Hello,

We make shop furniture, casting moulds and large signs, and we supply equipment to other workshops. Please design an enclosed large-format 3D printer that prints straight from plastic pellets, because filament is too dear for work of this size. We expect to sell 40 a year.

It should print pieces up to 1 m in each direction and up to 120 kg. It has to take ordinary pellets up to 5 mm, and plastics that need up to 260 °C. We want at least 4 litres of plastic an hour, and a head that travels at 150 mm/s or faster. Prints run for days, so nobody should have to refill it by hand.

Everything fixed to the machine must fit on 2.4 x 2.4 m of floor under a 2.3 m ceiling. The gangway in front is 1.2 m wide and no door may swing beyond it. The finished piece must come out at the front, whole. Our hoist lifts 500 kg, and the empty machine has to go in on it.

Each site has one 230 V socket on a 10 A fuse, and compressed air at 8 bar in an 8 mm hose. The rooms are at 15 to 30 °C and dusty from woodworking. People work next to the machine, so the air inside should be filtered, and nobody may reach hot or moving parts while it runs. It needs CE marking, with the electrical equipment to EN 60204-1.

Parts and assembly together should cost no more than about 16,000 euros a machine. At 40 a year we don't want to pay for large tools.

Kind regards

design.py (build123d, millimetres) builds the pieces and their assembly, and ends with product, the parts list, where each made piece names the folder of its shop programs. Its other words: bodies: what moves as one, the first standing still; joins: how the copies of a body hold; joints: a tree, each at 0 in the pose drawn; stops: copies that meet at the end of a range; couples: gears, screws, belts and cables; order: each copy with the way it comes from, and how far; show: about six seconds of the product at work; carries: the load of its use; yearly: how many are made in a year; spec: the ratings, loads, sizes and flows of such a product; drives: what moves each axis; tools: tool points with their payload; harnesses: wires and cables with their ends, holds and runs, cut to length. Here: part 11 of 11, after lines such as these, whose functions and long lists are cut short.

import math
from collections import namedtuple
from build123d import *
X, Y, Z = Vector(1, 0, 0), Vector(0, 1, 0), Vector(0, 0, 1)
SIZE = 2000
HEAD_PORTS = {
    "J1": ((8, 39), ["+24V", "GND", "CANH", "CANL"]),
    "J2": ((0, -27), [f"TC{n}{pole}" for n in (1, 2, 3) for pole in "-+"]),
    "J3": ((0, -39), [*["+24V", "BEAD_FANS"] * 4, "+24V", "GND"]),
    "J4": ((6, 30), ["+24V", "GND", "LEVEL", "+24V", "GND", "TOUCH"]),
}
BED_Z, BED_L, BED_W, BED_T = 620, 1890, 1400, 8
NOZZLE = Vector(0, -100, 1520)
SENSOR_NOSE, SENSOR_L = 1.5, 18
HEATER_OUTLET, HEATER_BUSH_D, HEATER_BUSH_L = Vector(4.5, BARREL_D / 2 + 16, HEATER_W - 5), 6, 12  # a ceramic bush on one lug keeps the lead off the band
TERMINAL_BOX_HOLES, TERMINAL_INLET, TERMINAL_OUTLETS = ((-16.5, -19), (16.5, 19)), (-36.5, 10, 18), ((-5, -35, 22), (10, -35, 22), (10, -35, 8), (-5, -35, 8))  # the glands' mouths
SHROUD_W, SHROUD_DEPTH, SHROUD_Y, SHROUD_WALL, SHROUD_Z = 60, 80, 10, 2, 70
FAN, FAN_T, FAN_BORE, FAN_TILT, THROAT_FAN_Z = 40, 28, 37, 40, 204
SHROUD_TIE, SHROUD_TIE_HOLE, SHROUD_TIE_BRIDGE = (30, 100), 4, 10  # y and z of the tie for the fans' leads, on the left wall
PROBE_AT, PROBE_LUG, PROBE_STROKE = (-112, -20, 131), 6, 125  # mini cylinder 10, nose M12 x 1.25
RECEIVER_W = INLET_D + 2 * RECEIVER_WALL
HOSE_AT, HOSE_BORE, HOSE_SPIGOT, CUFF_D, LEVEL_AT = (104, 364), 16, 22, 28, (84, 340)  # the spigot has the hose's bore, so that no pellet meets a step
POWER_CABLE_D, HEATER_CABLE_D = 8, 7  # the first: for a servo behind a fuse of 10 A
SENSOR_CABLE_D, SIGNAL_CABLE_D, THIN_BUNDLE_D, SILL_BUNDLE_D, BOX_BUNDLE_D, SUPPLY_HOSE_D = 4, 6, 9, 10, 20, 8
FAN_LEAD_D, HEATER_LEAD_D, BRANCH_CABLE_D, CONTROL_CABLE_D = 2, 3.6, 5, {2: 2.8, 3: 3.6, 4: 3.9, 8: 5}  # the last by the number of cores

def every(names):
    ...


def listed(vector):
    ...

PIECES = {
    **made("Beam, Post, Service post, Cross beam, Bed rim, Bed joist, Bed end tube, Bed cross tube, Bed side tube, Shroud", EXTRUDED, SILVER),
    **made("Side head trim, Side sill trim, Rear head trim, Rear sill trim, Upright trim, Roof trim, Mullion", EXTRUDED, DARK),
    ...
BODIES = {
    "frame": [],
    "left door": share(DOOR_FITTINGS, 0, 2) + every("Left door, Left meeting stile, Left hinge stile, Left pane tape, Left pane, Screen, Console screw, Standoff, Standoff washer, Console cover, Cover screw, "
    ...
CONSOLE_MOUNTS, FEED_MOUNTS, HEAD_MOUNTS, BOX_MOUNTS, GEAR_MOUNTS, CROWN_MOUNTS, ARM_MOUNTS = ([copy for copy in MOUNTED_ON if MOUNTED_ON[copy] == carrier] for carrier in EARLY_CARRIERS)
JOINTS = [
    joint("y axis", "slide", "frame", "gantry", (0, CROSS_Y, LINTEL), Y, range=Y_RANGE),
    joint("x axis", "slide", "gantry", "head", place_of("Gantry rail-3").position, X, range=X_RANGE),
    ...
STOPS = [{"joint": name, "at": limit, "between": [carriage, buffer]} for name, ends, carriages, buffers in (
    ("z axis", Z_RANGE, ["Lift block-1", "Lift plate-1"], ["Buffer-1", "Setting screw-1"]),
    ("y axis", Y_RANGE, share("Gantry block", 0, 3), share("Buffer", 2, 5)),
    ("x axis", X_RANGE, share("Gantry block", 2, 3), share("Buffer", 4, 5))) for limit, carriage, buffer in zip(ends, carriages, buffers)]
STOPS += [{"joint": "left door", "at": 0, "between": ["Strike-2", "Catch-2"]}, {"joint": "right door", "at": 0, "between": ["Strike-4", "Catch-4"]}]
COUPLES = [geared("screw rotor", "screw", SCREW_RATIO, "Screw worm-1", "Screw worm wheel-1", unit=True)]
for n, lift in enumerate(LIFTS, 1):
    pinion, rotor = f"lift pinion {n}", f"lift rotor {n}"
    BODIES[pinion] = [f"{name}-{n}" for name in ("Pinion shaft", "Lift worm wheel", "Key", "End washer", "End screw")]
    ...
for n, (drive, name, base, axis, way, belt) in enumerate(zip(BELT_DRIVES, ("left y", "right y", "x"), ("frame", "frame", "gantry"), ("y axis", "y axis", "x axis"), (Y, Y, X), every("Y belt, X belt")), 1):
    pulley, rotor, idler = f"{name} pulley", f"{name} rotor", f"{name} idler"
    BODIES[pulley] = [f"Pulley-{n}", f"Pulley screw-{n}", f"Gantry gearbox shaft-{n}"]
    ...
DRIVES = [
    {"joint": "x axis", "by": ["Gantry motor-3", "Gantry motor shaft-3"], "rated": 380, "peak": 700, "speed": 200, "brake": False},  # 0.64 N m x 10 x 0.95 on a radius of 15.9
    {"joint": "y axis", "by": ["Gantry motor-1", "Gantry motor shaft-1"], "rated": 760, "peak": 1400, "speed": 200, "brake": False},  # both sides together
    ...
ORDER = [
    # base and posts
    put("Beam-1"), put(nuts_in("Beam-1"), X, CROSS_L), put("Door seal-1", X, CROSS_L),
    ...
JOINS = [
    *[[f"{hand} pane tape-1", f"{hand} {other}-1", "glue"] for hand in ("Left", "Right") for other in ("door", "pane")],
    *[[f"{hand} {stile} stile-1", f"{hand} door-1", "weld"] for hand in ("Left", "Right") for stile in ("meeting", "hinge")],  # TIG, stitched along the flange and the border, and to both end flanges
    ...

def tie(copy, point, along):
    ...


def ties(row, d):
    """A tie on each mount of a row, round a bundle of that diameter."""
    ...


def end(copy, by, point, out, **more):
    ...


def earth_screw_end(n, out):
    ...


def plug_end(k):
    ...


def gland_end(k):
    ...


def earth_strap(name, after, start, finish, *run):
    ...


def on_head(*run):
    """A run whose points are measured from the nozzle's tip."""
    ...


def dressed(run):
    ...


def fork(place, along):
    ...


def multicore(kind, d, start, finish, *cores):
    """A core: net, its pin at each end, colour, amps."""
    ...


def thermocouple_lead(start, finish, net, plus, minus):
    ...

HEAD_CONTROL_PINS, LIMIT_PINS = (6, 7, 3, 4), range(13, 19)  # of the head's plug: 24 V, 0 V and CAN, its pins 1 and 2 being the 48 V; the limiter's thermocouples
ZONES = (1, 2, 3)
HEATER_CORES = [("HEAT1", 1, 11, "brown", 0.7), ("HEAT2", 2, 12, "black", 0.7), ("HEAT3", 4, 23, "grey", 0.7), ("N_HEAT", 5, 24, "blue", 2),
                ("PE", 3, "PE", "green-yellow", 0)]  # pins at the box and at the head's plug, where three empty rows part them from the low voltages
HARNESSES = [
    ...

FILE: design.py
    {"name": "Head fans and sensors", "after": HEAD_MOUNTS[-1],
     "ends": {**{port: {"board": "Head board-1", "ref": port} for port in ("J2", "J3")}, **{f"fan{n}": end(f"Fan-{n}", "lead", (-FAN / 2, 0, FAN_T / 2), -X) for n in range(1, 6)},
              **{f"zone{n}": end(f"Thermocouple-{n}", "lead", (0, 0, SENSOR_L), Z) for n in ZONES}, "plug": plug_end(0),
              **{f"band{n}": end(f"Heater-{n}", "lead", (-HEATER_OUTLET.X, HEATER_OUTLET.Y, HEATER_OUTLET.Z), Y) for n in ZONES}},
     "holds": {"flank": tie("Shroud-1", (-(SHROUD_W + SIGNAL_CABLE_D) / 2, *SHROUD_TIE), Y),  # of ETFE, for the warmth
               "notch": fork(on_head((-64, -16, 104)), Z), "front": fork(on_head((-28, -44, 86)), -X), "back": fork(on_head((-24, 66, 112)), -X), **ties("waist", SIGNAL_CABLE_D)},
     "runs": [dressed(on_head(*run)) for run in (
         ("J3", 30, (-66, -18, 120), "notch"), ("J2", 49, (-66, -10, 130), (-66, -12, 116), "notch"), ("notch", 57, (-45, 2, 98), "flank", 47, (-38, 58, 104), "back"),
         ("fan1", 34, "notch"), ("front", 53, (-52, -34, 88), "notch"), ("fan2", 118, (48, -15, 86), (30, -42, 86), "front"), ("fan3", 28, "front"), ("fan4", 63, (10, -50, 88), "front"),
         ("fan5", 108, (-38, 66, 185), (-14, 72, 135), "back"), ("zone1", 60, (-4, 58, 88), "back"), ("zone2", 54, (-4, 58, 128), "back"), ("zone3", 92, (-4, 58, 170), (-8, 66, 135), "back"),
         ("band1", 65, (-8, 58, 77), "back"), ("band2", 45, (-7, 58, 118), "back"), ("band3", 78, (-6, 58, 160), (-13, 64, 138), "back"),
         ("back", 160, (-46, 58, 130), (-43, 28, 215), "waist1", 249, (-50, 25, 288), (-100, 15, 318), (-121, -30, 350), (-124, -90, 365), "plug"))],
     "cables": [*[thermocouple_lead(f"zone{n}", "J2", f"TC{n}", (2, 2 * n), (1, 2 * n - 1)) for n in ZONES],
                *[thermocouple_lead(f"band{n}", "plug", f"LIMIT{n}", *zip((2, 1), LIMIT_PINS[2 * n - 2:])) for n in ZONES],
                *[multicore("0.14 twisted pair", FAN_LEAD_D, "J3", f"fan{n + 1}", *[(HEAD_PORTS["J3"][1][2 * n + k], 2 * n + k + 1, k + 1, colour, 0.13) for k, colour in enumerate(("red", "black"))])
                  for n in range(5)]]},
    {"name": "Heaters", "after": HEAD_MOUNTS[-1],
     "ends": {"plug": plug_end(3), "terminals": end("Terminal box-1", "lead", TERMINAL_INLET, -X)},
     "runs": [on_head("plug", 195, (88, -70, 362), (100, -34, 335), (74, -36, 294), "terminals")],
     "cables": [multicore("0.75 silicone-sheathed cable 600 V", HEATER_CABLE_D, "plug", "terminals", *[(net, pin, n, colour, amps) for n, (net, _, pin, colour, amps) in enumerate(HEATER_CORES, 1)])]},
    *[{"name": f"Heater lead {n}", "after": HEAD_MOUNTS[-1],
       "ends": {"terminals": gland_end(n - 1), "heater": end(f"Heater bush-{n}", "lead", (0, 0, HEATER_BUSH_L), Z)},
       "runs": [{**dressed(on_head("terminals", *run, "heater")), "cover": "grey braid"}],
       "cables": [multicore("0.5 twisted heater cable, glass silk 400 C", HEATER_LEAD_D, "terminals", "heater",
                            (f"HEAT{n}", n, 1, "brown", 0.7), ("N_HEAT", 4, 2, "blue", 0.7), ("PE", 5, 3, "green-yellow", 0))]}
      for n, run in zip(ZONES, ((206, (52, 35, 170), (36, 66, 100), (12, 68, 76)), (157, (48, 48, 185), (32, 68, 140), (12, 66, 121)), (108, (38, 50, 200), (18, 68, 170))))],

    earth_strap("Head earth", HEAD_MOUNTS[-1], gland_end(3), earth_screw_end(4, -Z), *on_head(90, (38, 5, 200))),
]

product = {
    "name": "Enclosed large-format pellet 3D printer",
    "yearly": 40,
    "pieces": PIECES,
    "bodies": BODIES,
    "joins": JOINS,
    "joints": JOINTS,
    "stops": STOPS,
    "couples": COUPLES,
    "drives": DRIVES,
    "tools": [{"on": "Nozzle-1", "at": listed(NOZZLE), "payload_kg": 0.2}, {"on": "Bed plate-1", "at": [0, 0, BED_Z], "payload_kg": 150}],
    "carries": [{"on": ["Bed plate-1"], "newtons": 1500}],
    "harnesses": HARNESSES,
    "order": ORDER,
    "show": [
        {"light": True, "seconds": 0.3},
        {"move": {"x axis": -PROBE_AT[0], "y axis": -PROBE_AT[1], "z axis": 30.5, "probe": PROBE_STROKE}, "seconds": 1.3},
        {"move": {"x axis": 24, "y axis": 0, "z axis": 48, "probe": 0}, "seconds": 1.3},
        *[{"move": {"x axis": x, "y axis": y, "screw": 180 * k}, "seconds": 0.35, "steady": True} for k, (x, y) in enumerate(((0, 24), (-24, 0), (0, -24), (24, 0)), 1)],
        {"move": {"z axis": -40, "x axis": -340, "y axis": -340}, "seconds": 1.9},
        {"move": {"z axis": -190, "x axis": 280, "y axis": 280}, "seconds": 3.1},
        {"move": {"left door": 110, "right door": 110}, "seconds": 1.2},
    ],
    "spec": {
        "size": [SIZE, None, SIZE],  # the handles stand out of the depth
        "grams": 450000,
        "volts": 230,
        "watts": 1000,
        "hot": {heater: 300 for heater in every("Heater")},
        "loads": [{"in": "Barrel-1", "bar": 100}, {"joint": "screw", "newton_metres": 21}],
        "flows": [{"of": "pellets and their melt", "in": listed(NOZZLE + (RECEIVER_W / 2 + HOSE_SPIGOT - 2, *HOSE_AT)), "out": listed(NOZZLE + Z * 2), "bore": 2}],
        "mates": [["Beam-1", "slot I6"], ["Lift rail-1", "rail 20"], ["Lift block-1", "square block 20 top"], ["Screw motor-1", "servo 60"], ["Drive plate-3", "planetary 60 mount"],
                  ["Pinion shaft-1", "keyed shaft 14"], ["Bearing housing-1", "housing seat 6004"], ["Left door-1", "22 hole"], ["Screw gearbox-1", "servo 60 input"],
                  ["Lift plate-1", "worm box 030 drive"], ["Bearing housing-1", "worm box 040 drive"], ["Extruder screw-1", "keyed shaft 18"], ["Truck plate-1", "square block 20 table"],
                  ["Y home bracket-1", "sensor bracket M8"]],
    },
}
